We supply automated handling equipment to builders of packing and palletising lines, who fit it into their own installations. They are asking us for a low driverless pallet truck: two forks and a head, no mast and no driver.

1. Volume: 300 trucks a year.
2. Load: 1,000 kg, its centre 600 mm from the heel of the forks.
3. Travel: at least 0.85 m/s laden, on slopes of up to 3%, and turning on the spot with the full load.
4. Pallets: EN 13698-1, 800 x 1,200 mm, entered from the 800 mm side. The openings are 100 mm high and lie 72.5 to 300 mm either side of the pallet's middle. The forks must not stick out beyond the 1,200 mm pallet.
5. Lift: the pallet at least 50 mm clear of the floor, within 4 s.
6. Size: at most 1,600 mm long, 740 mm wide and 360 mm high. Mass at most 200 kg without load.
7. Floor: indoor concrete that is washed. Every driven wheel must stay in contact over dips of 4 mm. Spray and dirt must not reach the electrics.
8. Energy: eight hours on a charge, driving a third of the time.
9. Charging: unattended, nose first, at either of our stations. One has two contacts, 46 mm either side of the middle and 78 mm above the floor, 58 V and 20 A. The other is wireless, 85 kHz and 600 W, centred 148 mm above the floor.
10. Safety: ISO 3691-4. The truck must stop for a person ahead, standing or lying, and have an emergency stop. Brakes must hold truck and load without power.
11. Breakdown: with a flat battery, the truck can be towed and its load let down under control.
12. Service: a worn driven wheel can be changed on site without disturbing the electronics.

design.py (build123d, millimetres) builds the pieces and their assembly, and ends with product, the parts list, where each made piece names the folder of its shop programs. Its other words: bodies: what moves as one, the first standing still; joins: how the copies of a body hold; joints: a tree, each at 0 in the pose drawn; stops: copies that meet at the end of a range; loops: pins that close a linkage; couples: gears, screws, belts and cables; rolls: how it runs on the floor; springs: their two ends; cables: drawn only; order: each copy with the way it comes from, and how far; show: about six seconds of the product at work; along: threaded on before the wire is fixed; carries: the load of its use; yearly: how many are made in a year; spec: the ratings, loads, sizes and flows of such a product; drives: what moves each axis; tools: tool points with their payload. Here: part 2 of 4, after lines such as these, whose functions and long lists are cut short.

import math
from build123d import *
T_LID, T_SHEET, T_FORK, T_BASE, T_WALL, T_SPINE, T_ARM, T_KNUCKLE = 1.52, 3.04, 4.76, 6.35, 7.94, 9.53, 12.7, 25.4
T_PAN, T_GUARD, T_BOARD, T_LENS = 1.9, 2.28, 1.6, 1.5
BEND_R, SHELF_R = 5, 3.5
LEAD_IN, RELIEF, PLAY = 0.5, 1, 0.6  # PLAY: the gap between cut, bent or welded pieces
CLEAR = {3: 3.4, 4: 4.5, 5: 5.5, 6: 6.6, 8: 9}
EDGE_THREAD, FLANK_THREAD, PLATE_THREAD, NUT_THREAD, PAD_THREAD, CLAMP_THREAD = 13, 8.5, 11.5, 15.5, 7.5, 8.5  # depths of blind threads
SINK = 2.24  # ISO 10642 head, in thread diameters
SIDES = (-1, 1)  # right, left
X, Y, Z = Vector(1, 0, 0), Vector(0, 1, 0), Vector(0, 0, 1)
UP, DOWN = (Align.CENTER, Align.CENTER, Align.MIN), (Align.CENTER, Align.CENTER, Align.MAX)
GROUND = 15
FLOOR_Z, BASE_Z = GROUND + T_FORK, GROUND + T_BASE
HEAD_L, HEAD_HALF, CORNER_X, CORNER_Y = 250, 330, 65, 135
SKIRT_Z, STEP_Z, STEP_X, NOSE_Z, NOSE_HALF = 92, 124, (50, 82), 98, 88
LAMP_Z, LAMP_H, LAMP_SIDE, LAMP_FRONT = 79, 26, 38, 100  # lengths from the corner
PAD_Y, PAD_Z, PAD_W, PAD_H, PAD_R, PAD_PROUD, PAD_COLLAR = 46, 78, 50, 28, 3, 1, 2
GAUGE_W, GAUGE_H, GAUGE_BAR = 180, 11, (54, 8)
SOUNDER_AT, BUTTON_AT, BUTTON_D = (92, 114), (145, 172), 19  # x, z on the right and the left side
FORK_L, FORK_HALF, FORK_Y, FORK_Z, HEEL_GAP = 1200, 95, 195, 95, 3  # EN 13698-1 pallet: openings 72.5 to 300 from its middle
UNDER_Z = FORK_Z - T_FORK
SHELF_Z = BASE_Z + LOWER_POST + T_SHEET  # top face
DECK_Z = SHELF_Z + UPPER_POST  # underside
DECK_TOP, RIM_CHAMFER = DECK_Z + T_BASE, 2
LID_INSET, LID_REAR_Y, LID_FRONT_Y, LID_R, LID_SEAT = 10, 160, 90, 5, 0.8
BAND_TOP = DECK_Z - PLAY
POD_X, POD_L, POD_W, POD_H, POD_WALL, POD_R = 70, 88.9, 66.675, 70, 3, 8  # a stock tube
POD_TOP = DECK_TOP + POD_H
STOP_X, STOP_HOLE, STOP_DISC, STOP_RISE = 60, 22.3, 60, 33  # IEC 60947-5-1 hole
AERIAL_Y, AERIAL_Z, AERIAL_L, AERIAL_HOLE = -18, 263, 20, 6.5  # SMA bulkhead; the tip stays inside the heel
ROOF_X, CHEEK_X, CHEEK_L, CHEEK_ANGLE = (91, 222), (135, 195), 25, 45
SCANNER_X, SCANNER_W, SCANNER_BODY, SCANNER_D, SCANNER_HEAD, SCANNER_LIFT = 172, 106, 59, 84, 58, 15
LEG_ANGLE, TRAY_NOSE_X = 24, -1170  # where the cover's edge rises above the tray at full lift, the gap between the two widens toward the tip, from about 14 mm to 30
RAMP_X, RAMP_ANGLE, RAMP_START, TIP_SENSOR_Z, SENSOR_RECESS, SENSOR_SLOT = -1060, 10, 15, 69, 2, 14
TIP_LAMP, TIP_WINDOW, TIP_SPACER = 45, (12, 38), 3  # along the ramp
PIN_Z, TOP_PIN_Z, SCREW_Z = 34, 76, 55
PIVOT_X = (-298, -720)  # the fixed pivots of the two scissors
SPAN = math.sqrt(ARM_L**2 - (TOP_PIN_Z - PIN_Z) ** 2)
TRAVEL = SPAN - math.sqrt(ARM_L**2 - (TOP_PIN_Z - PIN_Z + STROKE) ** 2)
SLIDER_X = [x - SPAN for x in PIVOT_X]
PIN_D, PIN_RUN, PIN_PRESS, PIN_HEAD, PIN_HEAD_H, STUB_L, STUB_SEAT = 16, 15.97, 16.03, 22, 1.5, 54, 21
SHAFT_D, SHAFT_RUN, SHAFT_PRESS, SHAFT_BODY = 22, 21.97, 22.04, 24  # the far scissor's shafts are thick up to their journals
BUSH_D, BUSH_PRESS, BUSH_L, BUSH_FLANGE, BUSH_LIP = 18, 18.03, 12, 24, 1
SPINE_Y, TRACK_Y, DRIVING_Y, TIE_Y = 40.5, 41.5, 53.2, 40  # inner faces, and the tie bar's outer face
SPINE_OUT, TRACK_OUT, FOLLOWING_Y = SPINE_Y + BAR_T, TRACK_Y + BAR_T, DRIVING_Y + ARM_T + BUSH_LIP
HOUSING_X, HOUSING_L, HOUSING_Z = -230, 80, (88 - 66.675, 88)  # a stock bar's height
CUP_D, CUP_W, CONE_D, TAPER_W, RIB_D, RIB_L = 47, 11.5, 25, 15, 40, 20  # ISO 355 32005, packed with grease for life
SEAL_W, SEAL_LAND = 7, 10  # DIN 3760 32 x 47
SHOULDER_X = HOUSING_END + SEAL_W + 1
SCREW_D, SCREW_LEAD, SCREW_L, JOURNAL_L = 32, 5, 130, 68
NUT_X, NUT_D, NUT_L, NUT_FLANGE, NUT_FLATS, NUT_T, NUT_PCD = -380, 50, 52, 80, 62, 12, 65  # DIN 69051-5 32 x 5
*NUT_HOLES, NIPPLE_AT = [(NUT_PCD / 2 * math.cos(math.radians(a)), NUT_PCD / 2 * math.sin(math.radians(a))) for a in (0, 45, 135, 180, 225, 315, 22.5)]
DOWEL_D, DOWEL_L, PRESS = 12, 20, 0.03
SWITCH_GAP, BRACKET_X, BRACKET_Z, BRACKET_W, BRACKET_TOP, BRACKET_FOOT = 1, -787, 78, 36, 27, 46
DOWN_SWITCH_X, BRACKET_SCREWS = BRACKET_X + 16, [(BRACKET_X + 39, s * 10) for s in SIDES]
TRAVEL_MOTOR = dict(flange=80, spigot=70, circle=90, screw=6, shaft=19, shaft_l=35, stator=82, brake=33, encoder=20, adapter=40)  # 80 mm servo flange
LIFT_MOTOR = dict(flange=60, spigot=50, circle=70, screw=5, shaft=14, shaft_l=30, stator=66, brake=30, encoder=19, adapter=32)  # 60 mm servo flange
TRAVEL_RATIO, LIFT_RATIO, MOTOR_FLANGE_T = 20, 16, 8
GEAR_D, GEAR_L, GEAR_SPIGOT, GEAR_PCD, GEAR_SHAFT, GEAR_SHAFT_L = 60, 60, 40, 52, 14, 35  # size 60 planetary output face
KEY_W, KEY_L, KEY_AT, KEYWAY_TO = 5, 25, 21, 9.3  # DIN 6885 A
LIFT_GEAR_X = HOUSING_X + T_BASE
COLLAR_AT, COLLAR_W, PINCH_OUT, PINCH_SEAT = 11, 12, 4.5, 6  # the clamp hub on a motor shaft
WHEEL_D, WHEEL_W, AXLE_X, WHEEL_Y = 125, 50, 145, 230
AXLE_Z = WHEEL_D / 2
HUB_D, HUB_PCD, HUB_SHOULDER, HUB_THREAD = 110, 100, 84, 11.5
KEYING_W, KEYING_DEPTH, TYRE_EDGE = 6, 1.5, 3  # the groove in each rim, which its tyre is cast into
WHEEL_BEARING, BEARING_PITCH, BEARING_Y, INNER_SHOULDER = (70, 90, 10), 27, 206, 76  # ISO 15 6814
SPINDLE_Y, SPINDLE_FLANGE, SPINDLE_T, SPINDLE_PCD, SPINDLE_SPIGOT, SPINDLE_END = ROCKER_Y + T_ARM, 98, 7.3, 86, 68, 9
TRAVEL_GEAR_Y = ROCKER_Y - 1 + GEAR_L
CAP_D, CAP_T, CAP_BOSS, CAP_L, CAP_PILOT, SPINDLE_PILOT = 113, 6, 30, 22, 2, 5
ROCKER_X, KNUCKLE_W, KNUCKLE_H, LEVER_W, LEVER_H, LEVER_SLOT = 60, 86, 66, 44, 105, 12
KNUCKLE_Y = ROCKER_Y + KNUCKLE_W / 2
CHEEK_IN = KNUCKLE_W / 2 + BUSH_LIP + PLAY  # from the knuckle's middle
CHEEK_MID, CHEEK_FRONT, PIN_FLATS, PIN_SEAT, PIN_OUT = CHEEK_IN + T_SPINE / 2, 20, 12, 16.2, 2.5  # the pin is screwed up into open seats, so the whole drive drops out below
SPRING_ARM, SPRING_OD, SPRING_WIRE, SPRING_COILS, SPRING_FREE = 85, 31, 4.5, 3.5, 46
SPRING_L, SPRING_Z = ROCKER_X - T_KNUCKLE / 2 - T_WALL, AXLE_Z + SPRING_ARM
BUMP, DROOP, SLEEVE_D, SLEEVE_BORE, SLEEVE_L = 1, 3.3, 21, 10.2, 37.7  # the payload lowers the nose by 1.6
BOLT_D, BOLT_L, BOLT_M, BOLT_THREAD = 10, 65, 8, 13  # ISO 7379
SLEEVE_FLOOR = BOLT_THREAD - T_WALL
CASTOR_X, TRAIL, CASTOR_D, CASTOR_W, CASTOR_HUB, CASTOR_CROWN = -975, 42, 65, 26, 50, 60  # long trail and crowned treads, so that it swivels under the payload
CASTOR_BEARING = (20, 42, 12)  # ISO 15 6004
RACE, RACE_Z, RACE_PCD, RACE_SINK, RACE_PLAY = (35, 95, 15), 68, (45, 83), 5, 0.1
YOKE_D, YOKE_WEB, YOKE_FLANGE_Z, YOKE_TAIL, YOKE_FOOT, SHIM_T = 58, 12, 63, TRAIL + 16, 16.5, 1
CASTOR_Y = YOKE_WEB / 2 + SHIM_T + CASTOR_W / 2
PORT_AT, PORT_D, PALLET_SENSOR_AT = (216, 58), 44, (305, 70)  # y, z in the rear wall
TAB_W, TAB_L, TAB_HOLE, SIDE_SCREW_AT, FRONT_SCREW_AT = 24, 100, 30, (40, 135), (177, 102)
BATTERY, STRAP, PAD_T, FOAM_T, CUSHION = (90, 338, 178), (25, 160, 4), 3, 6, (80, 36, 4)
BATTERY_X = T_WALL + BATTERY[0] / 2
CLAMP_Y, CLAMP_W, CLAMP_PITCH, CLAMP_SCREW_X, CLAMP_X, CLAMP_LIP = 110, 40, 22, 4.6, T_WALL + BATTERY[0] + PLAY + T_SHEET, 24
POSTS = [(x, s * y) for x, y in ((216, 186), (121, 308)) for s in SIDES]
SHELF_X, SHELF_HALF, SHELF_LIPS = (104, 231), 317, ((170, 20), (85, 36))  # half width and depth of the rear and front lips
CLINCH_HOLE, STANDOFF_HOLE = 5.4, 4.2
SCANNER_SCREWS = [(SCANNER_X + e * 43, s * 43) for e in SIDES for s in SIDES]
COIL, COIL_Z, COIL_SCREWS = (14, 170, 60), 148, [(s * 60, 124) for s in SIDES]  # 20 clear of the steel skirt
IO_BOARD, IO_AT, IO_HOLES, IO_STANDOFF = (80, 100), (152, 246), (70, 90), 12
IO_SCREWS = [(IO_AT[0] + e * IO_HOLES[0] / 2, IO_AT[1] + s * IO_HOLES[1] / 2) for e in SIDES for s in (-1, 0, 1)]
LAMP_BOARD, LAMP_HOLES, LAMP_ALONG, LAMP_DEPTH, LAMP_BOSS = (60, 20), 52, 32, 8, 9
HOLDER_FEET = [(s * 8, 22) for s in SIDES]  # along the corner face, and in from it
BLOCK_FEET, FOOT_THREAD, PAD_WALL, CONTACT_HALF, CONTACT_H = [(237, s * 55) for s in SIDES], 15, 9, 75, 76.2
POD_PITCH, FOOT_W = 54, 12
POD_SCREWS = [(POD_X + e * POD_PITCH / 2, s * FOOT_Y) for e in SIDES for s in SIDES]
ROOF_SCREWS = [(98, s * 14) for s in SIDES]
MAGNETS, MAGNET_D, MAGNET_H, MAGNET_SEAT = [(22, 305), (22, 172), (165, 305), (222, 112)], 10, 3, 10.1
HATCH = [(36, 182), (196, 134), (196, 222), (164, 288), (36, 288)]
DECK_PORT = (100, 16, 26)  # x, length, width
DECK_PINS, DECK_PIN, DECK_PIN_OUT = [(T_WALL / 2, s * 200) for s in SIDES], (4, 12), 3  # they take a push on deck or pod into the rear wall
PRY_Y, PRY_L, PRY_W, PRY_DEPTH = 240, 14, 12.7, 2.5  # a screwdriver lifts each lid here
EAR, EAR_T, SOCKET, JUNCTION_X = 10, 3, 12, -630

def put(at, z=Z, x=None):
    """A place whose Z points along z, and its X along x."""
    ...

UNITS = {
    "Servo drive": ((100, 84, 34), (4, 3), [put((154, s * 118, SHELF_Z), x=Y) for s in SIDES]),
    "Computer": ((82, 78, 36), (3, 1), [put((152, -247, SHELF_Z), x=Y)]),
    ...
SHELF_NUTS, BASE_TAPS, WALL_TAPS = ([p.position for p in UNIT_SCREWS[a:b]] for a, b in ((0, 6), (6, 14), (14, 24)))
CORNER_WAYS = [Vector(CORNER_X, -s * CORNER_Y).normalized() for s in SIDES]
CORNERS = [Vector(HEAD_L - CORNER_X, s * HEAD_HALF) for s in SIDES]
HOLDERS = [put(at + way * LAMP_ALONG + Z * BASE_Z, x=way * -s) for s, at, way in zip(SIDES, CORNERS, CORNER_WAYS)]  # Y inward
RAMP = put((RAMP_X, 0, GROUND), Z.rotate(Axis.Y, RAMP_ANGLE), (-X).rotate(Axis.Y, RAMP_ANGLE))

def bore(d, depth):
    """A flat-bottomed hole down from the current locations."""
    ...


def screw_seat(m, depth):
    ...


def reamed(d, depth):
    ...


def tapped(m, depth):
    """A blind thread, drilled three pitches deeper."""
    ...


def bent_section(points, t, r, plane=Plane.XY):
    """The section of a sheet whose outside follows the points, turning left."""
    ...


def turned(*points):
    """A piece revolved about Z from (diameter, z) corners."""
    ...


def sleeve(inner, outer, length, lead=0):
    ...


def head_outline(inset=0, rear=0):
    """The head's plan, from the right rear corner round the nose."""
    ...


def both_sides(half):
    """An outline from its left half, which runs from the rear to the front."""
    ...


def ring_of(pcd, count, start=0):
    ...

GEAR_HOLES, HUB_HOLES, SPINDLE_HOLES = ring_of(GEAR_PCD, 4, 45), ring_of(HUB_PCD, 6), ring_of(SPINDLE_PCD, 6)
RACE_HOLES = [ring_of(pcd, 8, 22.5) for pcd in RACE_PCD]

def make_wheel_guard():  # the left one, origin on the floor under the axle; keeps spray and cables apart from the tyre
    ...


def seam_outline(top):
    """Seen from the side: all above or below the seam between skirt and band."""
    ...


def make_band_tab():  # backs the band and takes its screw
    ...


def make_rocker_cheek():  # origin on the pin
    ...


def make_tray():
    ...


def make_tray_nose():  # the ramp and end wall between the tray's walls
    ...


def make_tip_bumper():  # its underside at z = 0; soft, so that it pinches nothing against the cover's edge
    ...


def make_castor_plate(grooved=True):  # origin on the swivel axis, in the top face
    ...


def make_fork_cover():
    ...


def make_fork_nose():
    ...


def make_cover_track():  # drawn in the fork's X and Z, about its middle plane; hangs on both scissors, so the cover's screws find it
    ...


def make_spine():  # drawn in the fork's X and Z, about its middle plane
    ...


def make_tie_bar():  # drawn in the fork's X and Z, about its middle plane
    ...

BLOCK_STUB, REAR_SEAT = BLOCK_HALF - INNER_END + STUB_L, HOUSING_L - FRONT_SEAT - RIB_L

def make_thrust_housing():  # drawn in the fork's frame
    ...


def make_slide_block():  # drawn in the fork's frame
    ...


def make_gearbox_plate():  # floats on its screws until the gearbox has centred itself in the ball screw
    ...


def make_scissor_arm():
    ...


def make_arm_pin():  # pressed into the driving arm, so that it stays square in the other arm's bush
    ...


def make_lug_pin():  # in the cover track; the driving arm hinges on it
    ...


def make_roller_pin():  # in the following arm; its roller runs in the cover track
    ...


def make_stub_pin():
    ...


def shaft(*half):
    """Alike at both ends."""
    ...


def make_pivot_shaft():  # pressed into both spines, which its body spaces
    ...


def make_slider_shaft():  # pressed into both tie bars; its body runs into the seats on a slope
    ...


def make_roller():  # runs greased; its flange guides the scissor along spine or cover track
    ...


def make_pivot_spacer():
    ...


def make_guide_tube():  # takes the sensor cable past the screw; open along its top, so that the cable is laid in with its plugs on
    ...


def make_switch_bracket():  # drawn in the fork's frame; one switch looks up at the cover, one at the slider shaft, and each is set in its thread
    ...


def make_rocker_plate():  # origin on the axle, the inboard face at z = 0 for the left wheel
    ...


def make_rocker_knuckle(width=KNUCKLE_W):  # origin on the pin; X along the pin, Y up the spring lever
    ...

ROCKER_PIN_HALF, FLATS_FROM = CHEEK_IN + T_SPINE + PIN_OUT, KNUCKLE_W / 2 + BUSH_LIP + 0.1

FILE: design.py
def rocker_pin_blank():
    return shaft((PIN_RUN, ROCKER_PIN_HALF - LEAD_IN), (PIN_RUN - 2 * LEAD_IN, ROCKER_PIN_HALF), (0, ROCKER_PIN_HALF))


def make_rocker_pin():  # its flats face along Y
    with BuildPart() as pin:
        add(rocker_pin_blank())
        with Locations(*[put((0, s * (PIN_FLATS + PIN_D) / 2, e * FLATS_FROM), Z * e) for s in SIDES for e in SIDES]):
            Box(PIN_D, PIN_D, PIN_D, align=UP, mode=Mode.SUBTRACT)
        with Locations(*[put((0, PIN_FLATS / 2, e * CHEEK_MID), Y) for e in SIDES]):
            bore(CLEAR[6], PIN_FLATS)
    return pin.part


SPINDLE_SEAT, SPINDLE_FACE = BEARING_Y - SPINDLE_Y, TRAVEL_GEAR_Y - SPINDLE_Y
SPINDLE_GROOVE, SPINDLE_L = SPINDLE_SEAT + BEARING_PITCH + WHEEL_BEARING[2] + T_LID + 0.05, SPINDLE_FACE + SPINDLE_END


def make_spindle():  # the gearbox stands inside it
    seat, spigot = WHEEL_BEARING[0] - 0.02, SPINDLE_SPIGOT - 0.04
    with BuildPart() as spindle:
        add(turned((GEAR_D + 1, -SPINDLE_PILOT), (spigot - 1, -SPINDLE_PILOT), (spigot, LEAD_IN - SPINDLE_PILOT), (spigot, 0), (SPINDLE_FLANGE, 0), (SPINDLE_FLANGE, SPINDLE_T), (INNER_SHOULDER, SPINDLE_T), (INNER_SHOULDER, SPINDLE_SEAT), (seat, SPINDLE_SEAT),
                   (seat, SPINDLE_GROOVE), (67, SPINDLE_GROOVE), (67, SPINDLE_GROOVE + 2.65), (seat, SPINDLE_GROOVE + 2.65), (seat, SPINDLE_L - 1), (seat - 2, SPINDLE_L),  # DIN 471 70 x 2.5
                   (32, SPINDLE_L), (32, SPINDLE_FACE + 3.5), (GEAR_SPIGOT + 0.03, SPINDLE_FACE + 3.5), (GEAR_SPIGOT + 0.03, SPINDLE_FACE + 0.5), (GEAR_SPIGOT + 1, SPINDLE_FACE), (GEAR_D + 1, SPINDLE_FACE)))
        with Locations(*[(x, y, SPINDLE_T) for x, y in SPINDLE_HOLES]):
            bore(6, SPINDLE_T)
        with Locations(*[(x, y, SPINDLE_L) for x, y in GEAR_HOLES]):
            screw_seat(5, SPINDLE_END)
    return spindle.part


def make_bearing_spacer():
    return sleeve(WHEEL_BEARING[0] + 0.2, INNER_SHOULDER, BEARING_PITCH - WHEEL_BEARING[2])


def make_bearing_washer():  # keeps the circlip off the turning ring
    return sleeve(WHEEL_BEARING[0] + 0.4, INNER_SHOULDER, T_LID)


def hub(outer, width, seat, shoulder, inner_end, outer_end):
    """A wheel hub about its middle plane, with a bearing seat from each side."""
    h, key, root = width / 2, KEYING_W / 2, outer - 2 * KEYING_DEPTH
    return turned((seat + 1, -h), (outer, -h), (outer, -key), (root, -key), (root, key), (outer, key), (outer, h),
                  (seat + 1, h), (seat, h - 0.5), (seat, outer_end), (shoulder, outer_end), (shoulder, inner_end), (seat, inner_end), (seat, 0.5 - h))


HUB_RIB = (BEARING_Y + WHEEL_BEARING[2] - WHEEL_Y, BEARING_Y + BEARING_PITCH - WHEEL_Y)


def make_wheel_hub():
    with BuildPart() as wheel:
        add(hub(HUB_D, WHEEL_W, WHEEL_BEARING[1] - 0.02, HUB_SHOULDER, *HUB_RIB))
        with Locations(*[(x, y, WHEEL_W / 2) for x, y in HUB_HOLES]):
            tapped(5, HUB_THREAD)
    return wheel.part


def tyre(inner, outer, width, crown=0):
    with BuildPart() as tread:
        with BuildSketch(Plane.XZ) as section:
            with Locations((inner / 2, 0)):
                Rectangle((outer - inner) / 2, width, align=(Align.MIN, Align.CENTER))
            if crown:
                with Locations((outer / 2 - crown, 0)):
                    Circle(crown, mode=Mode.INTERSECT)
            fillet(section.vertices().filter_by(lambda v: v.X > inner / 2 + 1 and abs(v.Y) > 1), TYRE_EDGE)
            with Locations((inner / 2, 0)):
                Rectangle(KEYING_DEPTH, KEYING_W, align=(Align.MAX, Align.CENTER))
        revolve(axis=Axis.Z)
    return tread.part


def make_wheel_tyre():
    return tyre(HUB_D, WHEEL_D, WHEEL_W)


def make_drive_cap():  # takes the torque from the gearbox's key to the hub
    pilot = WHEEL_BEARING[1] - 0.06
    with BuildPart() as cap:
        add(turned((GEAR_SHAFT + 1, -CAP_PILOT), (pilot - 1, -CAP_PILOT), (pilot, LEAD_IN - CAP_PILOT), (pilot, 0), (CAP_D, 0), (CAP_D, CAP_T), (CAP_BOSS, CAP_T), (CAP_BOSS, CAP_L - 1), (CAP_BOSS - 2, CAP_L), (GEAR_SHAFT, CAP_L), (GEAR_SHAFT, LEAD_IN - CAP_PILOT)))
        with Locations((0, 0, -CAP_PILOT)):
            Box(KEYWAY_TO, KEY_W, CAP_L + CAP_PILOT, align=(Align.MIN, Align.CENTER, Align.MIN), mode=Mode.SUBTRACT)
        with Locations(*[(x, y, CAP_T) for x, y in HUB_HOLES]):
            screw_seat(5, CAP_T)
    return cap.part


def make_rocker_spring():
    return sleeve(SPRING_OD - 2 * SPRING_WIRE, SPRING_OD, SPRING_L)


def make_bump_sleeve():  # clamped to the wall by the bolt's shoulder; centres the spring, and carries the payload when the lever meets it
    return turned((CLEAR[BOLT_M], 0), (SLEEVE_D - 0.6, 0), (SLEEVE_D, 0.3), (SLEEVE_D, SLEEVE_L - 0.3), (SLEEVE_D - 0.6, SLEEVE_L), (SLEEVE_BORE, SLEEVE_L), (SLEEVE_BORE, SLEEVE_FLOOR), (CLEAR[BOLT_M], SLEEVE_FLOOR))


# ================================================================ castor
YOKE_SPIGOT, YOKE_TOP, WEB_TOP, WEB_FRONT = RACE[0] - 0.02, RACE_Z + 6, YOKE_FLANGE_Z - 0.5, YOKE_D / 2 - 1


def make_castor_yoke():  # origin on the floor, under the swivel axis
    with BuildPart() as yoke:
        with Locations((WEB_FRONT, 0, YOKE_FOOT)):
            Box(WEB_FRONT + YOKE_TAIL, YOKE_WEB, YOKE_FLANGE_Z - YOKE_FOOT, align=(Align.MAX, Align.CENTER, Align.MIN))
        with BuildSketch(Plane.XY.offset(WEB_TOP)):  # the tail passes under the race's outer ring
            Circle(2 * YOKE_TAIL)
            Circle(YOKE_D / 2, mode=Mode.SUBTRACT)
        extrude(amount=YOKE_FLANGE_Z - WEB_TOP, mode=Mode.SUBTRACT)
        add(turned((0, YOKE_FLANGE_Z), (YOKE_D, YOKE_FLANGE_Z), (YOKE_D, RACE_Z), (YOKE_SPIGOT, RACE_Z), (YOKE_SPIGOT, YOKE_TOP - LEAD_IN), (YOKE_SPIGOT - 2 * LEAD_IN, YOKE_TOP), (0, YOKE_TOP)))
        with Locations(put((-TRAIL, YOKE_WEB / 2, CASTOR_D / 2), Y)):
            reamed(CASTOR_BEARING[0], YOKE_WEB)
        with Locations(*[(x, y, RACE_Z) for x, y in RACE_HOLES[0]]):
            bore(4, RACE_Z - YOKE_FLANGE_Z)
    return yoke.part


AXLE_GROOVE = CASTOR_Y + CASTOR_W / 2 + 0.1
AXLE_HALF, AXLE_SEAT, AXLE_PRESS = AXLE_GROOVE + 3.4, CASTOR_BEARING[0] - 0.01, CASTOR_BEARING[0] + PRESS


def make_castor_axle():
    d = AXLE_SEAT
    return shaft((AXLE_PRESS, YOKE_WEB / 2), (d, YOKE_WEB / 2), (d, AXLE_GROOVE), (19, AXLE_GROOVE), (19, AXLE_GROOVE + 1.3), (d, AXLE_GROOVE + 1.3), (d, AXLE_HALF - 0.5), (d - 1, AXLE_HALF), (0, AXLE_HALF))  # DIN 471 20 x 1.2


CASTOR_RIB = CASTOR_W / 2 - CASTOR_BEARING[2]


def make_castor_hub():
    return hub(CASTOR_HUB, CASTOR_W, CASTOR_BEARING[1] - 0.02, 37, -CASTOR_RIB, CASTOR_RIB)


def make_castor_tyre():
    return tyre(CASTOR_HUB, CASTOR_D, CASTOR_W, CASTOR_CROWN)


# ================================================================ head covers
BAND_SCREWS = [*[put((SIDE_SCREW_AT[0], s * HEAD_HALF, SIDE_SCREW_AT[1]), Y * s, X * -s) for s in SIDES], *[put((HEAD_L, s * FRONT_SCREW_AT[0], FRONT_SCREW_AT[1]), X) for s in SIDES]]
SOUNDER, BUTTON = put((SOUNDER_AT[0], -HEAD_HALF, SOUNDER_AT[1]), -Y), put((BUTTON_AT[0], HEAD_HALF, BUTTON_AT[1]), Y)


def make_band():  # plastic, so that the charging coil works through it
    with BuildPart() as band:
        extrude(bent_section(head_outline(), T_SHEET, BEND_R, Plane.XY.offset(SKIRT_Z)), BAND_TOP - SKIRT_Z, dir=Z)
        extrude(seam_outline(GROUND), HEAD_HALF + 1, both=True, mode=Mode.SUBTRACT)
        with Locations((HEAD_L, 0, NOSE_Z + PLAY)):
            Box(4 * T_SHEET, 2 * (NOSE_HALF + PLAY), 10, align=DOWN, mode=Mode.SUBTRACT)
        with Locations((HEAD_L, 0, DECK_Z)):
            Box(4 * T_SHEET, GAUGE_W + 2 * PLAY, GAUGE_H + PLAY, align=DOWN, mode=Mode.SUBTRACT)
        with Locations(*BAND_SCREWS):
            bore(4 + 2 * PLAY, T_SHEET)
        with Locations(BUTTON):
            bore(BUTTON_D + 0.4, T_SHEET)
        with Locations(SOUNDER):
            with Locations((0, 0), *ring_of(10, 6), *ring_of(20, 12)):
                bore(2.5, T_SHEET)
    return band.part


def make_lamp_lens():  # the right one; turned over, it is the left one
    at = CORNERS[0]
    points = [at - X * (LAMP_SIDE - PLAY), at, at + CORNER_WAYS[0] * (LAMP_FRONT - PLAY)]
    with BuildPart() as lens:
        extrude(bent_section([(p.X - at.X, p.Y - at.Y) for p in points], T_SHEET, BEND_R), (LAMP_H - PLAY) / 2, both=True)
    return lens.part


def make_lamp_holder():  # origin on the base plate, under the corner's outer face; Y inward
    middle, back = LAMP_Z - BASE_Z, LAMP_DEPTH + T_BOARD + 2.4
    with BuildPart() as holder:
        with Locations((0, back + 1.5, 0)):
            Box(LAMP_BOARD[0], 3, middle + LAMP_H / 2, align=UP)
        with Locations((0, back + 8, 0)):
            Box(30, 16, 4, align=UP)
        with Locations(*[(0, (T_SHEET + PLAY + back) / 2, middle + s * (LAMP_H / 2 - 1)) for s in SIDES]):  # baffles that keep the light on the lens
            Box(LAMP_BOARD[0] - 4, back - T_SHEET - PLAY, 2)
        with Locations(*[put((s * LAMP_HOLES / 2, LAMP_DEPTH + T_BOARD, middle), -Y) for s in SIDES]):
            Cylinder(3.5, LAMP_BOSS, align=DOWN)
            bore(2.3, LAMP_BOSS)
        with Locations((0, back, middle)):  # for the board's plug
            Box(22, 8, 14, mode=Mode.SUBTRACT)
        with Locations(*[(x, y, 4) for x, y in HOLDER_FEET]):
            bore(CLEAR[4], 4)
    return holder.part


def make_gauge_bezel():  # origin in the nose's face, under the deck
    with BuildPart() as bezel:
        with Locations((-T_SHEET / 2, 0, -PLAY)):
            Box(T_SHEET, GAUGE_W, GAUGE_H - PLAY, align=DOWN)
        with Locations((-T_SHEET - 1, 0, -PLAY)):  # flange, bonded behind the band
            Box(2, GAUGE_W + 16, GAUGE_H + 5, align=DOWN)
        with Locations((0, 0, -GAUGE_H + GAUGE_BAR[1] / 2)):
            Box(20, GAUGE_BAR[0] + PLAY, GAUGE_BAR[1] + PLAY, mode=Mode.SUBTRACT)
    return bezel.part


PAD_BACK = HEAD_L + PAD_PROUD - T_ARM
BLOCK_BACK, COLLAR_H, PAD_SLEEVE = PAD_BACK - PAD_WALL, T_SHEET + PLAY, 8


def make_contact_block():  # insulates the charging pads
    front = HEAD_L - COLLAR_H
    with BuildPart() as block:
        with Locations((BLOCK_BACK, 0, BASE_Z)):
            Box(front - BLOCK_BACK, 2 * CONTACT_HALF, CONTACT_H, align=(Align.MIN, Align.CENTER, Align.MIN))
        with BuildSketch(Plane.YZ.offset(front)):
            with Locations(*[(s * PAD_Y, PAD_Z) for s in SIDES]):
                RectangleRounded(PAD_W + 2 * PAD_COLLAR, PAD_H + 2 * PAD_COLLAR, PAD_R + PAD_COLLAR)
        extrude(amount=COLLAR_H)
        with BuildSketch(Plane.YZ.offset(PAD_BACK)):
            with Locations(*[(s * PAD_Y, PAD_Z) for s in SIDES]):
                RectangleRounded(PAD_W + 0.3, PAD_H + 0.3, PAD_R + 0.15)
        extrude(amount=T_ARM, mode=Mode.SUBTRACT)
        with Locations(*[put((PAD_BACK, s * PAD_Y, PAD_Z), X) for s in SIDES]):
            bore(PAD_SLEEVE + 0.2, PAD_WALL)
        with Locations(*[put((x, y, BASE_Z), -Z) for x, y in BLOCK_FEET]):
            tapped(5, FOOT_THREAD)
    return block.part


def make_charging_pad():  # its back at z = 0
    with BuildPart() as pad:
        with BuildSketch():
            RectangleRounded(PAD_W, PAD_H, PAD_R)
        extrude(amount=-T_ARM)
        tapped(5, PAD_THREAD)
    return pad.part


def lid_outline(side, grow=0):
    _, _, _, nose, corner, rear = head_outline(LID_INSET, LID_INSET / 2)
    with BuildSketch() as plan:
        Polygon(*[(x, side * y) for x, y in [(rear[0], LID_REAR_Y), (nose[0], LID_FRONT_Y), nose, corner, rear][::side]], align=None)
        fillet(plan.vertices(), LID_R)
        if grow:
            offset(amount=grow)
    return plan.sketch


def hatch_outline(side):  # reaches the fuse, plugs and drives
    with BuildSketch() as plan:
        Polygon(*[(x, side * y) for x, y in HATCH[::side]], align=None)
        fillet(plan.vertices(), 10)
    return plan.sketch


SCANNER_OPENING = (SCANNER_W + 4, 14)  # width and corner radius


def make_deck():  # its top at z = 0
    with BuildPart() as deck:
        with BuildSketch() as plan:
            Polygon(*head_outline(), align=None)
            fillet(plan.vertices().filter_by(lambda v: v.X > 1), BEND_R + T_SHEET)
            fillet(plan.vertices().group_by(Axis.X)[0], 3)
        extrude(amount=-T_BASE)
        chamfer(deck.edges().group_by(Axis.Z)[-1], RIM_CHAMFER)
        for side in SIDES:
            extrude(lid_outline(side, PLAY), LID_SEAT, dir=-Z, mode=Mode.SUBTRACT)
            extrude(hatch_outline(side), T_BASE, dir=-Z, mode=Mode.SUBTRACT)
        with BuildSketch():
            with Locations((SCANNER_X, 0)):
                RectangleRounded(SCANNER_OPENING[0], SCANNER_OPENING[0], SCANNER_OPENING[1])
            with Locations((DECK_PORT[0], 0)):
                RectangleRounded(*DECK_PORT[1:], 6)
            with Locations(*POD_SCREWS):
                Circle(CLEAR[4] / 2)
        extrude(amount=-T_BASE, mode=Mode.SUBTRACT)
        with Locations(*[(x, s * y, -LID_SEAT) for x, y in MAGNETS for s in SIDES]):
            bore(MAGNET_SEAT, MAGNET_H)
        with Locations(*[(x, y, -LID_SEAT) for x, y in POSTS]):
            screw_seat(5, T_BASE)
        with BuildSketch():
            with Locations(*[(0, s * PRY_Y) for s in SIDES]):
                SlotOverall(2 * PRY_L, PRY_W)
        extrude(amount=-PRY_DEPTH, mode=Mode.SUBTRACT)
        with Locations(*[put((x, y, -T_BASE), -Z) for x, y in DECK_PINS]):
            bore(DECK_PIN[0] + 0.3, DECK_PIN_OUT + 0.3)
    return deck.part


def make_scanner_lip():  # its top at z = 0, flush with the deck's; of 2.5 sheet, squeezed a little onto the scanner's shoulder
    with BuildPart() as lip:
        with BuildSketch():
            RectangleRounded(SCANNER_OPENING[0], SCANNER_OPENING[0], SCANNER_OPENING[1])
            Circle(SCANNER_D / 2 + 1, mode=Mode.SUBTRACT)
        extrude(amount=SCANNER_Z + SCANNER_BODY - DECK_TOP)
    return lip.part


def make_lid():  # the left one; turned over, it is the right one
    with BuildPart() as lid:
        extrude(lid_outline(1), T_LID / 2, both=True)
    return lid.part


def make_pod_wall():  # rectangular tube, standing on z = 0
    with BuildPart() as wall:
        with BuildSketch():
            RectangleRounded(POD_L, POD_W, POD_R)
            RectangleRounded(POD_L - 2 * POD_WALL, POD_W - 2 * POD_WALL, POD_R - POD_WALL, mode=Mode.SUBTRACT)
        extrude(amount=POD_H - T_FORK)
        with Locations(put((-POD_L / 2, AERIAL_Y, AERIAL_Z - DECK_TOP), -X)):
            bore(AERIAL_HOLE, POD_WALL)
    return wall.part


def make_pod_top():  # its top at z = 0
    with BuildPart() as top:
        with BuildSketch():
            with Locations((POD_X, 0)):
                RectangleRounded(POD_L, POD_W, POD_R)
            with Locations((STOP_X, 0)):
                Circle(STOP_HOLE / 2, mode=Mode.SUBTRACT)
            with Locations(*ROOF_SCREWS):
                Circle(4 / 2, mode=Mode.SUBTRACT)
        extrude(amount=-T_FORK)
    return top.part


def make_pod_foot():
    with BuildPart() as foot:
        with BuildSketch():
            Rectangle(POD_PITCH + FOOT_W, FOOT_W)
            with GridLocations(POD_PITCH, 0, 2, 1):
                Circle(4 / 2, mode=Mode.SUBTRACT)
        extrude(amount=T_FORK)
    return foot.part


def make_roof():  # shades the scanner; its underside at z = 0
    half, a = POD_W / 2 + 2, math.radians(CHEEK_ANGLE)
    tip = (half + CHEEK_L * math.cos(a), T_SHEET - CHEEK_L * math.sin(a))
    with BuildPart() as roof:
        extrude(bent_section([tip, (half, T_SHEET), (-half, T_SHEET), (-tip[0], tip[1])], T_SHEET, BEND_R, Plane.YZ.offset(ROOF_X[0])), ROOF_X[1] - ROOF_X[0], dir=X)
        for s in SIDES:
            down = Vector(0, s * math.cos(a), -math.sin(a))
            with BuildSketch(Plane((0, s * half, T_SHEET), x_dir=X, z_dir=X.cross(down))):
                for end, knee in zip(ROOF_X, CHEEK_X):
                    Polygon(*[(end, 6), (knee, CHEEK_L), (end, CHEEK_L)][:: 1 if knee > end else -1], align=None)
            extrude(amount=2 * T_SHEET, both=True, mode=Mode.SUBTRACT)
        with Locations(*[(x, y, T_SHEET) for x, y in ROOF_SCREWS]):
            bore(CLEAR[4], T_SHEET)
    return roof.part


def make_tip_lens():  # bonded over its window inside the tray, out of reach of the floor
    with BuildPart() as lens:
        with BuildSketch():
            RectangleRounded(TIP_WINDOW[0] + 6, TIP_WINDOW[1] + 6, 3)
        extrude(amount=T_LENS)
    return lens.part


# ================================================================ carriers of the electrics
def make_shelf():  # its top at z = 0
    rear, front = SHELF_X[0] + SHELF_R + T_SHEET, SHELF_X[1] - SHELF_R - T_SHEET
    with BuildPart() as shelf:
        with BuildSketch():
            Polygon(*both_sides([(rear, SHELF_HALF), (front - 42, SHELF_HALF), (front, SHELF_HALF - 88)]), align=None)
            for d, points in ((CLEAR[5], POSTS + SCANNER_SCREWS), (CLINCH_HOLE, [(p.X, p.Y) for p in SHELF_NUTS]), (STANDOFF_HOLE, IO_SCREWS)):
                with Locations(*points):
                    Circle(d / 2, mode=Mode.SUBTRACT)
        extrude(amount=-T_SHEET)
        extrude(bent_section([(rear + 1, 0), (SHELF_X[0], 0), (SHELF_X[0], -SHELF_LIPS[0][1])], T_SHEET, SHELF_R, Plane.XZ), SHELF_LIPS[0][0], both=True)
        extrude(bent_section([(SHELF_X[1], -SHELF_LIPS[1][1]), (SHELF_X[1], 0), (front - 1, 0)], T_SHEET, SHELF_R, Plane.XZ), SHELF_LIPS[1][0], both=True)
        with Locations(*[put((SHELF_X[1], y, z - SHELF_Z), X) for y, z in COIL_SCREWS]):
            bore(CLEAR[4], T_SHEET)
    return shelf.part


def make_battery_clamp():  # its top at z = 0
    with BuildPart() as clamp:
        extrude(bent_section([(CLAMP_X, -CLAMP_LIP), (CLAMP_X, 0), (0, 0)], T_SHEET, T_SHEET, Plane.XZ), CLAMP_W / 2, both=True)
        with Locations(*[(CLAMP_SCREW_X, s * CLAMP_PITCH / 2) for s in SIDES]):
            screw_seat(3, T_SHEET)
    return clamp.part


def cushion(t):
    with BuildPart() as pad:
        with BuildSketch():
            RectangleRounded(*CUSHION)
        extrude(amount=t)
    return pad.part


def make_battery_pad():  # under the battery, and with play at its ends
    return cushion(PAD_T)


def make_foam_pad():  # squeezed by a third, over the battery
    return cushion(FOAM_T)


def board(size, holes):
    with BuildPart() as card:
        with BuildSketch():
            RectangleRounded(*size, 2)
            with Locations(*holes):
                Circle(3.2 / 2, mode=Mode.SUBTRACT)
        extrude(amount=T_BOARD)
    return card.part


IO_BOARD_HOLES = [(x - IO_AT[0], y - IO_AT[1]) for x, y in IO_SCREWS]
LAMP_BOARD_HOLES = [(s * LAMP_HOLES / 2, 0) for s in SIDES]


def make_io_board():
    return board(IO_BOARD, IO_BOARD_HOLES)


def make_lamp_board():
    return board(LAMP_BOARD, LAMP_BOARD_HOLES)


# ================================================================ bought: fasteners and bearings
CAP_HEAD, KEY_AF = {3: 5.5, 4: 7, 5: 8.5, 6: 10, 8: 13}, {3: 2.5, 4: 3, 5: 4, 6: 5, 8: 6}


def with_socket(screw, top, across, depth):
    with BuildPart() as part:
        add(screw)
        with BuildSketch(Plane.XY.offset(top)):
            RegularPolygon(across / 2, 6, major_radius=False)
        extrude(amount=-depth, mode=Mode.SUBTRACT)
    return part.part


def shank(m, length):
    return (0, -length), (0.8 * m, -length), (m, 0.1 * m - length)


def make_cap_screw(m, length):  # ISO 4762
    return with_socket(turned(*shank(m, length), (m, 0), (CAP_HEAD[m], 0), (CAP_HEAD[m], 0.9 * m), (CAP_HEAD[m] - 0.2 * m, m), (0, m)), m, KEY_AF[m], 0.55 * m)


def make_sunk_screw(m, length):  # ISO 10642
    return with_socket(turned(*shank(m, length), (m, (1 - SINK) * m / 2), (SINK * m, 0), (0, 0)), 0, 0.63 * m, 0.44 * m)


def make_button_screw(m, length):  # ISO 7380
    return with_socket(turned(*shank(m, length), (m, 0), (1.9 * m, 0), (1.9 * m, 0.08 * m), (1.55 * m, 0.34 * m), (0.8 * m, 0.55 * m), (0, 0.55 * m)), 0.55 * m, 0.63 * m, 0.33 * m)


def make_tapping_screw():  # 2.9 x 9.5
    return turned((0, -9.5), (0.6, -9.5), (2.9, -7.2), (2.9, 0), (5.5, 0), (5.5, 1.4), (3.6, 2.4), (0, 2.4))

def make_spring_bolt():  # ISO 7379; origin at the end of the shoulder
    return with_socket(turned(*shank(BOLT_M, BOLT_THREAD), (BOLT_M, 0), (BOLT_D, 0), (BOLT_D, BOLT_L), (16, BOLT_L), (16, BOLT_L + 7), (0, BOLT_L + 7)), BOLT_L + 7, 5, 4)


def make_nut(m, across, height):
    with BuildPart() as nut:
        with BuildSketch():
            RegularPolygon(across / 2, 6, major_radius=False)
            Circle(m / 2, mode=Mode.SUBTRACT)
        extrude(amount=height)
    return nut.part


def make_post(length, stud):  # hexagon standoff M5, male and female
    with BuildPart() as post:
        with BuildSketch():
            RegularPolygon(8 / 2, 6, major_radius=False)
        extrude(amount=length)
        Cylinder(5 / 2, stud, align=DOWN)
        with Locations((0, 0, length)):
            bore(5, 14)
    return post.part


def make_dowel(d, length):  # ISO 2338
    return turned((0, 0), (0.8 * d, 0), (d, 0.1 * d), (d, length - 0.1 * d), (0.8 * d, length), (0, length))


def make_clinch_nut():
    return turned((4, -0.9), (5.4, -0.9), (5.4, 0), (7.9, 0), (7.9, 2), (4, 2))


def make_magnet():
    return turned((0, 0), (MAGNET_D, 0), (MAGNET_D, MAGNET_H), (0, MAGNET_H))


CIRCLIPS = {16: (15.2, 1, 2.2, 3.7, 3.4, 3.3, 1.7), 20: (19, 1.2, 2.6, 4, 4, 3.6, 2), 70: (67, 2.5, 6.6, 8.1, 6, 7.7, 3)}  # DIN 471


def make_circlip(shaft):
    groove, t, width, lug, wide, gap, hole = CIRCLIPS[shaft]
    inner, apart = groove / 2, (gap + wide) / 2
    with BuildPart() as ring:
        with BuildSketch() as flat:
            with Locations((0, 0.2 * width)):
                Circle(inner + 0.8 * width)
            with Locations(*[(s * apart, -0.6 * inner) for s in SIDES]):
                Rectangle(wide, inner + lug, align=(Align.CENTER, Align.MAX))
            Circle(inner + lug, mode=Mode.INTERSECT)
            Circle(inner, mode=Mode.SUBTRACT)
            Rectangle(gap, inner + 2 * lug, align=(Align.CENTER, Align.MAX), mode=Mode.SUBTRACT)
            fillet(flat.vertices(), 0.15 * width)
            with Locations(*[(s * apart, -math.sqrt((inner + lug - hole) ** 2 - apart**2)) for s in SIDES]):
                Circle(hole / 2, mode=Mode.SUBTRACT)
        extrude(amount=t)
    return ring.part


def make_bush():  # the flange's underside at z = 0
    return turned((PIN_D, BUSH_LIP - BUSH_L), (BUSH_D, BUSH_LIP - BUSH_L), (BUSH_D, 0), (BUSH_FLANGE, 0), (BUSH_FLANGE, BUSH_LIP), (PIN_D, BUSH_LIP))


def make_inner_ring(size):
    return sleeve(size[0], size[0] + 7, size[2])


def make_outer_ring(size):
    return sleeve(size[0] + 7.6, size[1], size[2])


def make_thrust_cup():  # its back at z = 0
    return turned((37.4, 0), (CUP_D, 0), (CUP_D, CUP_W), (44, CUP_W))


def make_thrust_cone():  # with its rollers
    return turned((CONE_D, 0), (31, 0), (37.95, 1), (43.98, CUP_W), (36, TAPER_W), (CONE_D, TAPER_W))


def make_lock_nut():  # DIN 981 KM5
    with BuildPart() as nut:
        add(turned((CONE_D, 0), (32, 0), (38, 1.7), (38, 7), (CONE_D, 7)))
        with PolarLocations(19, 4):
            Box(4, 5, 16, mode=Mode.SUBTRACT)
    return nut.part


def make_race_ring(outer):  # crossed roller bearing; the outer ring is counterbored from below, the inner from above
    with BuildPart() as ring:
        add(sleeve(66.2, RACE[1], RACE[2]) if outer else sleeve(RACE[0], 66, RACE[2]))
        with Locations(*[put((x, y, 0), -Z) if outer else put((x, y, RACE[2])) for x, y in RACE_HOLES[outer]]):
            bore(CLEAR[4], RACE[2])
            bore(8, RACE_SINK)
    return ring.part


def make_shaft_seal():  # its air side at z = 0
    return turned((35, 0), (CUP_D - 1, 0), (CUP_D, 0.7), (CUP_D, SEAL_W - 0.7), (CUP_D - 1, SEAL_W), (43, SEAL_W), (43, 2), (36, 2), (36, SEAL_W - 0.4), (35, SEAL_W - 0.4), (SCREW_D, 5), (35, 2))


def make_grease_nipple():  # DIN 71412 A M6
    with BuildPart() as nipple:
        add(turned(*shank(6, 5.5), (6, 3), (4.9, 4.4), (4.9, 5.8), (6.5, 6.8), (6.5, 7.9), (3.2, 10.5), (0, 10.5)))
        with BuildSketch():
            RegularPolygon(7 / 2, 6, major_radius=False)
        extrude(amount=3)
    return nipple.part


def make_grommet():
    return turned((PORT_D - 6, -2), (PORT_D + 6, -2), (PORT_D + 6, 0), (PORT_D, 0), (PORT_D, T_WALL), (PORT_D + 6, T_WALL), (PORT_D + 6, T_WALL + 2), (PORT_D - 6, T_WALL + 2))


# ================================================================ bought: drives
def make_ball_screw():  # its shoulder at z = 0; the journal is bored and keyed for the gearbox shaft
    with BuildPart() as screw:
        add(turned((0, -SCREW_L), (SCREW_D - 2, -SCREW_L), (SCREW_D, 1 - SCREW_L), (SCREW_D, 0), (CONE_D, 0), (CONE_D, JOURNAL_L), (0, JOURNAL_L)))
        with Locations((0, 0, JOURNAL_L)):
            reamed(GEAR_SHAFT, 27)
            Box(KEYWAY_TO, KEY_W, 27, align=(Align.MIN, Align.CENTER, Align.MAX), mode=Mode.SUBTRACT)
    return screw.part


def make_ball_nut():  # the flange seats on z = 0
    with BuildPart() as nut:
        with BuildSketch():
            Circle(NUT_FLANGE / 2)
            Rectangle(NUT_FLANGE, NUT_FLATS, mode=Mode.INTERSECT)
            with Locations(*NUT_HOLES):
                Circle(CLEAR[8] / 2, mode=Mode.SUBTRACT)
        extrude(amount=NUT_T)
        Cylinder(NUT_D / 2 - 0.01, NUT_L - NUT_T, align=DOWN)
        Hole(SCREW_D / 2)
        with Locations((*NIPPLE_AT, NUT_T)):
            bore(6, 8)
    return nut.part


def flange_holes(motor):
    return ring_of(motor["circle"], 4, 45)


def motor_section(motor, z):
    """Square, with its corners relieved for the screws."""
    with BuildSketch(Plane.XY.offset(z)) as section:
        Rectangle(motor["flange"], motor["flange"])
        with Locations(*ring_of(motor["circle"] + 8, 4, 45)):
            Circle(motor["screw"] + 5, mode=Mode.SUBTRACT)
    return section.sketch


def make_stator(motor):  # the flange's face at z = 0, the shaft toward +z
    with BuildPart() as stator:
        with BuildSketch():
            RectangleRounded(motor["flange"], motor["flange"], 4)
            with Locations(*flange_holes(motor)):
                Circle(CLEAR[motor["screw"]] / 2, mode=Mode.SUBTRACT)
        extrude(amount=-MOTOR_FLANGE_T)
        extrude(motor_section(motor, -MOTOR_FLANGE_T), MOTOR_FLANGE_T - motor["stator"])
        Cylinder(motor["spigot"] / 2 - 0.01, 3, align=UP)
        Hole(motor["shaft"] / 2 + 0.03)
        with Locations((0, 0, -12)):
            bore(motor["flange"] / 2 + 1, motor["stator"])
    return stator.part


def make_rotor(motor):
    d, drum, back = motor["shaft"], motor["flange"] / 2, -motor["stator"]
    return turned((0, back - motor["brake"] - 8), (10, back - motor["brake"] - 8), (10, back + 0.1), (drum, back + 0.1), (drum, -12.1), (d, -12.1), (d, motor["shaft_l"]), (0, motor["shaft_l"]))


def make_motor_end(motor, part):
    """The brake, or the encoder behind it; a travel motor has its sockets on the side, a lift motor its leads at the back."""
    top = -motor["stator"] - (motor["brake"] if part == "encoder" else 0)
    with BuildPart() as end:
        extrude(motor_section(motor, top), -motor[part])
        with Locations((0, 0, top)):
            bore(10.06, motor["brake"] if part == "brake" else 9)
        if motor is TRAVEL_MOTOR:
            with Locations((motor["flange"] / 2 + 6, 0, top - motor[part] / 2)):
                Box(12, 22, 15)
        elif part == "encoder":
            with Locations(*[(14, s * 6, top - motor[part]) for s in SIDES]):
                Cylinder(5, 4, align=DOWN)
    return end.part


def pinch(motor):
    """The seat of the clamp hub's screw."""
    return put((motor["shaft"] / 2 + PINCH_OUT, PINCH_SEAT, COLLAR_AT - GEAR_L - motor["adapter"]), Y)


def make_gear_case(motor):  # the output face at z = 0
    back = -GEAR_L - motor["adapter"]
    with BuildPart() as case:
        Cylinder(GEAR_D / 2, GEAR_L, align=DOWN)
        Cylinder(GEAR_SPIGOT / 2 - 0.01, 3, align=UP)
        with BuildSketch(Plane.XY.offset(back)):
            RectangleRounded(motor["flange"], motor["flange"], 4)
        extrude(amount=motor["adapter"])
        Hole(17.06 / 2)
        with Locations((0, 0, -7.9)):
            bore(44.2, 22.2)
        with Locations(*GEAR_HOLES):
            bore(5, 12)
        with Locations(put((0, 0, back), -Z)):
            bore(motor["spigot"], 3.5)
            bore(motor["shaft"] + 26, COLLAR_AT + COLLAR_W / 2 + 1)
            bore(motor["shaft"] + 10.06, motor["shaft_l"] + 4.1)
            with Locations(*flange_holes(motor)):
                bore(motor["screw"], 14)
        with Locations(pinch(motor) * Pos(0, 0, motor["flange"])):  # the key reaches the clamp screw through here
            bore(10, motor["flange"])
    return case.part


def make_gear_input(motor):  # clamp hub and sun shaft
    back, d = -GEAR_L - motor["adapter"], motor["shaft"]
    end = back + motor["shaft_l"]
    start, collar = back + COLLAR_AT - COLLAR_W / 2, back + COLLAR_AT + COLLAR_W / 2
    with BuildPart() as clamp_hub:
        add(turned((d, start), (d + 22, start), (d + 22, collar), (d + 10, collar), (d + 10, end + 4), (12, end + 4), (12, -22), (0, -22), (0, end + 1), (d, end + 1)))
        with Locations((0, 0, start)):
            Box(d + 11, 1.5, end - start, align=(Align.MIN, Align.CENTER, Align.MIN), mode=Mode.SUBTRACT)
        with Locations(pinch(motor)):
            Cylinder(4.5, 20, align=UP, mode=Mode.SUBTRACT)
            bore(CLEAR[5], PINCH_SEAT)
            bore(5, 30)
    return clamp_hub.part


KEY_SEAT = put((GEAR_SHAFT / 2 - 3, 0, KEY_AT), X, Z)


def make_key():
    with BuildPart() as key:
        with BuildSketch():
            SlotOverall(KEY_L, KEY_W)
        extrude(amount=KEY_W)
        chamfer(key.edges().group_by(Axis.Z)[0] + key.edges().group_by(Axis.Z)[-1], 0.3)
    return key.part


def make_gear_output():  # planet carrier and keyed shaft
    with BuildPart() as shaft:
        add(turned((0, -30), (44, -30), (44, -8), (17, -8), (17, 4), (GEAR_SHAFT - 0.02, 4), (GEAR_SHAFT - 0.02, GEAR_SHAFT_L - 0.5), (GEAR_SHAFT - 1, GEAR_SHAFT_L), (0, GEAR_SHAFT_L)))
        with BuildSketch(Plane(KEY_SEAT)):
            SlotOverall(KEY_L, KEY_W)
        extrude(amount=KEY_W, mode=Mode.SUBTRACT)
        with Locations(put((0, 0, -30), -Z)):  # the sun's pilot bearing
            bore(12.06, 8.1)
    return shaft.part


# ================================================================ bought: electrics
BATTERY_Z, BATTERY_SOCKETS = BASE_Z + PAD_T, [(x, 165) for x in (14, 32)]  # x from its middle, and height


def socket_grid(name):
    (length, width, height), (across, rows), _ = UNITS[name]
    return [[(length * ((i + 0.5) / across - 0.5), width * ((j + 0.5) / rows - 0.5), height) for j in range(rows)] for i in range(across)]


def make_unit(name, ribs=0):
    length, width, height = UNITS[name][0]
    with BuildPart() as unit:
        with BuildSketch():
            RectangleRounded(length + 2 * EAR, min(width, 30), 3)
            with GridLocations(length + EAR, 0, 2, 1):
                Circle(CLEAR[4] / 2, mode=Mode.SUBTRACT)
        extrude(amount=EAR_T)
        with BuildSketch():
            RectangleRounded(length, width, 2)
            if ribs:
                with GridLocations(length / (ribs + 1), width, ribs, 2):
                    Rectangle(4, 8, mode=Mode.SUBTRACT)
        extrude(amount=height)
        with Locations(*[p for row in socket_grid(name) for p in row]):
            Box(SOCKET, SOCKET, SOCKET, align=UP)
    return unit.part


def make_battery():
    with BuildPart() as pack:
        Box(*BATTERY, align=UP)
        fillet(pack.edges().filter_by(Axis.Z), 4)
        with Locations((0, 0, BATTERY[2])):  # its carrying strap, lying flat
            Box(*STRAP, align=UP)
            Box(STRAP[0], STRAP[1] - 40, STRAP[2] - 1.5, align=UP, mode=Mode.SUBTRACT)
        with Locations(*[put((x, s * BATTERY[1] / 2, z), Y * s) for x, z in BATTERY_SOCKETS for s in SIDES]):
            Box(SOCKET, SOCKET, SOCKET, align=UP)
    return pack.part


def make_coil():  # its back at z = 0
    with BuildPart() as coil:
        with BuildSketch():
            RectangleRounded(*COIL[1:], 10)
        extrude(amount=COIL[0])
        with Locations(*[put((y, z - COIL_Z, 0), -Z) for y, z in COIL_SCREWS]):
            bore(4, 8)
    return coil.part


SCANNER_PLUG = (-20, 44)


def make_scanner_base():
    with BuildPart() as base:
        with BuildSketch():
            RectangleRounded(SCANNER_W, SCANNER_W, 12)
        extrude(amount=SCANNER_BODY)
        fillet(base.edges().group_by(Axis.Z)[-1], 3)
        with Locations(*[put((SCANNER_PLUG[0], s * SCANNER_W / 2, SCANNER_PLUG[1]), Y * s) for s in SIDES]):  # data, and safety outputs
            Cylinder(7, 6, align=UP)
        with Locations(*[put((x - SCANNER_X, y, 0), -Z) for x, y in SCANNER_SCREWS]):
            bore(5, 10)
    return base.part


def make_scanner_head():
    return turned((0, 0), (SCANNER_D, 0), (SCANNER_D - 4, SCANNER_HEAD - 3), (SCANNER_D - 10, SCANNER_HEAD), (0, SCANNER_HEAD))


STOP_COLLAR, STOP_HEAD, STOP_TRAVEL, STOP_PANEL = (29.5, 13), (40, 14), 5, T_FORK + 1


def make_stop_body():  # the collar seats on z = 0
    return turned((0, -13), (22, -13), (22, 0), (STOP_COLLAR[0], 0), (STOP_COLLAR[0], STOP_COLLAR[1] - 1), (STOP_COLLAR[0] - 2, STOP_COLLAR[1]), (18.2, STOP_COLLAR[1]), (18.2, 0), (0, 0))


def make_stop_head():
    with BuildPart() as head:
        with Locations((0, 0, STOP_RISE)):
            Cylinder(STOP_HEAD[0] / 2, STOP_HEAD[1], align=DOWN)
        fillet(head.edges().group_by(Axis.Z)[-1], 5)
        fillet(head.edges().group_by(Axis.Z)[0], 1.5)
        with Locations((0, 0, STOP_TRAVEL)):
            Cylinder(18 / 2, STOP_RISE - STOP_TRAVEL - 2, align=UP)
    return head.part


def make_stop_contacts():
    with BuildPart() as contacts:
        with Locations((0, 0, -13)):
            Box(STOP_COLLAR[0], STOP_COLLAR[0], 6, align=DOWN)
            with GridLocations(0, 10, 1, 2):
                Box(38, 9.7, 34, align=DOWN)
    return contacts.part


def make_aerial():
    return turned((0, -11), (6.35, -11), (6.35, 0), (13, 0), (13, 8), (10, AERIAL_L - 2), (7, AERIAL_L), (0, AERIAL_L))


def make_aerial_plug():  # SMA, its mouth at z = 0
    with BuildPart() as plug:
        with BuildSketch():
            RegularPolygon(8 / 2, 6, major_radius=False)
        extrude(amount=-8)
        Cylinder(4.5 / 2, 16, align=DOWN)
        bore(6.35, 5)
    return plug.part


def make_power_button():
    return turned((0, -24), (14, -24), (14, -16), (BUTTON_D, -16), (BUTTON_D, 0), (22, 0), (20, 2), (16, 2), (16, 1.2), (0, 1.2))


def make_sounder():  # its rim on z = 0
    return turned((0, -12), (30, -12), (30, 0), (24, 0), (24, -1.5), (0, -1.5))


def make_gauge():  # its face at x = 0
    with BuildPart() as gauge:
        Box(T_SHEET + 2, *GAUGE_BAR, align=(Align.MAX, Align.CENTER, Align.CENTER))
        with Locations((-T_SHEET - 2, 0, 0)):
            Box(9, GAUGE_BAR[0] + 10, GAUGE_BAR[1] + 5, align=(Align.MAX, Align.CENTER, Align.CENTER))
    return gauge.part


SENSOR_L, SWITCH_L = 45, 24


def make_sensor(m, length):  # threaded barrel, its face at z = 0
    return turned((0, 0), (m, 0), (m, length - 5), (0.7 * m, length - 5), (0.7 * m, length), (0, length))


def make_ring_terminal():
    with BuildPart() as lug:
        with BuildSketch():
            SlotCenterPoint((5, 0), (10, 0), 10)
            Circle(5.3 / 2, mode=Mode.SUBTRACT)
        extrude(amount=1)
        with Locations(put((10, 0, 3.5), X)):
            Cylinder(3.2, 10, align=UP)
    return lug.part


# ================================================================ places
FORKS = [Pos(0, s * FORK_Y) for s in SIDES]
HALVES = [(fork, x, s) for fork in FORKS for x in PIVOT_X for s in SIDES]  # each side of each scissor
FLANKS = [(fork, s) for fork in FORKS for s in SIDES]
ARM_WAY = Vector(SPAN, 0, TOP_PIN_Z - PIN_Z).normalized()
MID_Z = (PIN_Z + TOP_PIN_Z) / 2


def across(fork, x, y, z, s):
    """A place in a fork, y to its side s, pointing outward."""
    return fork * put((x, s * y, z), Y * s)


def along(fork, x, way=X):
    """A place on the ball screw's axis."""
    return fork * put((x, 0, SCREW_Z), way, Y * math.copysign(1, fork.position.Y))


def on_axle(s, y, x=AXLE_X):
    return put((x, s * y, AXLE_Z), Y * s)


DRIVING_ARMS = [f * put((x - SPAN / 2, s * DRIVING_Y, MID_Z), -Y * s, ARM_WAY) for f, x, s in HALVES]
FOLLOWING_ARMS = [f * put((x - SPAN / 2, s * FOLLOWING_Y, MID_Z), -Y * s, Vector(ARM_WAY.X, 0, -ARM_WAY.Z)) for f, x, s in HALVES]
ARM_PINS = [across(f, x - SPAN / 2, DRIVING_Y, MID_Z, s) for f, x, s in HALVES]
LUG_PINS = [across(f, x, TRACK_OUT, TOP_PIN_Z, s) for f, x, s in HALVES]
BALL_NUTS = [f * put((NUT_X, 0, SCREW_Z), X) for f in FORKS]
GUARDS = [Pos(AXLE_X, 0) * Rot(0, 0, turn) for turn in (180, 0)]
ROCKER_PINS = [put((ROCKER_X, s * KNUCKLE_Y, AXLE_Z), -Y) for s in SIDES]
LIFT_GEARS = [along(f, LIFT_GEAR_X, -X) for f in FORKS]
LIFT_MOTORS = [g * Pos(0, 0, -GEAR_L - LIFT_MOTOR["adapter"]) for g in LIFT_GEARS]
TRAVEL_GEARS = [on_axle(s, TRAVEL_GEAR_Y) for s in SIDES]
TRAVEL_MOTORS = [g * Pos(0, 0, -GEAR_L - TRAVEL_MOTOR["adapter"]) for g in TRAVEL_GEARS]
THRUST_BEARINGS = [along(f, x, way) for f in FORKS for x, way in ((SHOULDER_X + TAPER_W, -X), (HOUSING_X - REAR_SEAT, X))]
WHEEL_BEARINGS = [on_axle(s, BEARING_Y + k * BEARING_PITCH) for s in SIDES for k in (0, 1)]
CASTORS = [f * Pos(CASTOR_X, 0) for f in FORKS]
CASTOR_WHEELS = [across(f, CASTOR_X - TRAIL, CASTOR_Y, CASTOR_D / 2, s) for f, s in FLANKS]
CASTOR_BEARINGS = [w * Pos(0, 0, z) for w in CASTOR_WHEELS for z in (-CASTOR_W / 2, CASTOR_RIB)]
CORNER_BOARDS = [h * put((0, LAMP_DEPTH + T_BOARD, LAMP_Z - BASE_Z), -Y) for h in HOLDERS]
TIP_LAMPS = [f * RAMP * Pos(TIP_LAMP, 0) for f in FORKS]
TIP_BOARDS = [t * put((0, 0, T_FORK + TIP_SPACER + T_BOARD), -Z, Y) for t in TIP_LAMPS]  # cast in clear resin, which is not drawn
SENSORS = [*[put((SENSOR_RECESS, s * PALLET_SENSOR_AT[0], PALLET_SENSOR_AT[1]), X) for s in SIDES], *[f * put((TRAY_NOSE_X + SENSOR_RECESS / 2, 0, TIP_SENSOR_Z), X) for f in FORKS]]
SENSOR_NUTS = [*[put((T_WALL, s * PALLET_SENSOR_AT[0], PALLET_SENSOR_AT[1]), X) for s in SIDES], *[f * put((TRAY_NOSE_X + T_FORK, 0, TIP_SENSOR_Z), X) for f in FORKS]]
SWITCHES = [f * p for f in FORKS for p in (put((DOWN_SWITCH_X, 0, UNDER_Z - SWITCH_GAP), -Z), put((SLIDER_X[1] + TRAVEL + SHAFT_BODY / 2 + SWITCH_GAP, 0, PIN_Z), X))]  # down, up
SWITCH_NUTS = [f * p for f in FORKS for p in (put((DOWN_SWITCH_X, 0, BRACKET_Z)), put((BRACKET_X, 0, PIN_Z), -X))]
STOP, AERIAL = Pos(STOP_X, 0, POD_TOP + 1), put((POD_X - POD_L / 2, AERIAL_Y, AERIAL_Z), -X)
SCANNER_Z, IO_Z = SHELF_Z + SCANNER_LIFT, SHELF_Z - T_SHEET + IO_STANDOFF
TERMINALS = [put((BLOCK_BACK, s * PAD_Y, PAD_Z), -X, -Y) for s in SIDES]
BATTERY_PADS = [*[Pos(BATTERY_X, s * CLAMP_Y, BASE_Z) for s in SIDES], *[put((T_WALL + 19, s * (KNUCKLE_Y - CHEEK_IN - T_SPINE), BASE_Z + 41), -Y * s, Z) for s in SIDES]]
FLIP = Rot(180, 0, 0)

if __name__ == "__main__":
    tray, tab, cheek, castor_plate = make_tray(), make_band_tab(), make_rocker_cheek(), make_castor_plate()
    cover, nose, track, tray_nose, bumper, guard = make_fork_cover(), make_fork_nose(), make_cover_track(), make_tray_nose(), make_tip_bumper(), make_wheel_guard()
    spine, tie_bar, housing, block, gear_plate, arm = make_spine(), make_tie_bar(), make_thrust_housing(), make_slide_block(), make_gearbox_plate(), make_scissor_arm()
    arm_pin, stub_pin, pivot_shaft, slider_shaft, rocker_pin = make_arm_pin(), make_stub_pin(), make_pivot_shaft(), make_slider_shaft(), make_rocker_pin()
    lug_pin, roller_pin, roller, pivot_spacer, guide_tube, bracket = make_lug_pin(), make_roller_pin(), make_roller(), make_pivot_spacer(), make_guide_tube(), make_switch_bracket()
    rocker_plate, knuckle, spindle, wheel_hub, wheel_tyre, drive_cap = make_rocker_plate(), make_rocker_knuckle(), make_spindle(), make_wheel_hub(), make_wheel_tyre(), make_drive_cap()
    yoke, axle, castor_hub, castor_tyre = make_castor_yoke(), make_castor_axle(), make_castor_hub(), make_castor_tyre()
    lens, holder, lamp_board, pad, lid, clamp = make_lamp_lens(), make_lamp_holder(), make_lamp_board(), make_charging_pad(), make_lid(), make_battery_clamp()
    bush, dowel, clip, gear_output = make_bush(), make_dowel(DOWEL_D, DOWEL_L), make_circlip(PIN_D), make_gear_output()
    sunk_6x16, sunk_6x20, sunk_5x16, sunk_3x10, sunk_3x8 = (make_sunk_screw(*size) for size in ((6, 16), (6, 20), (5, 16), (3, 10), (3, 8)))
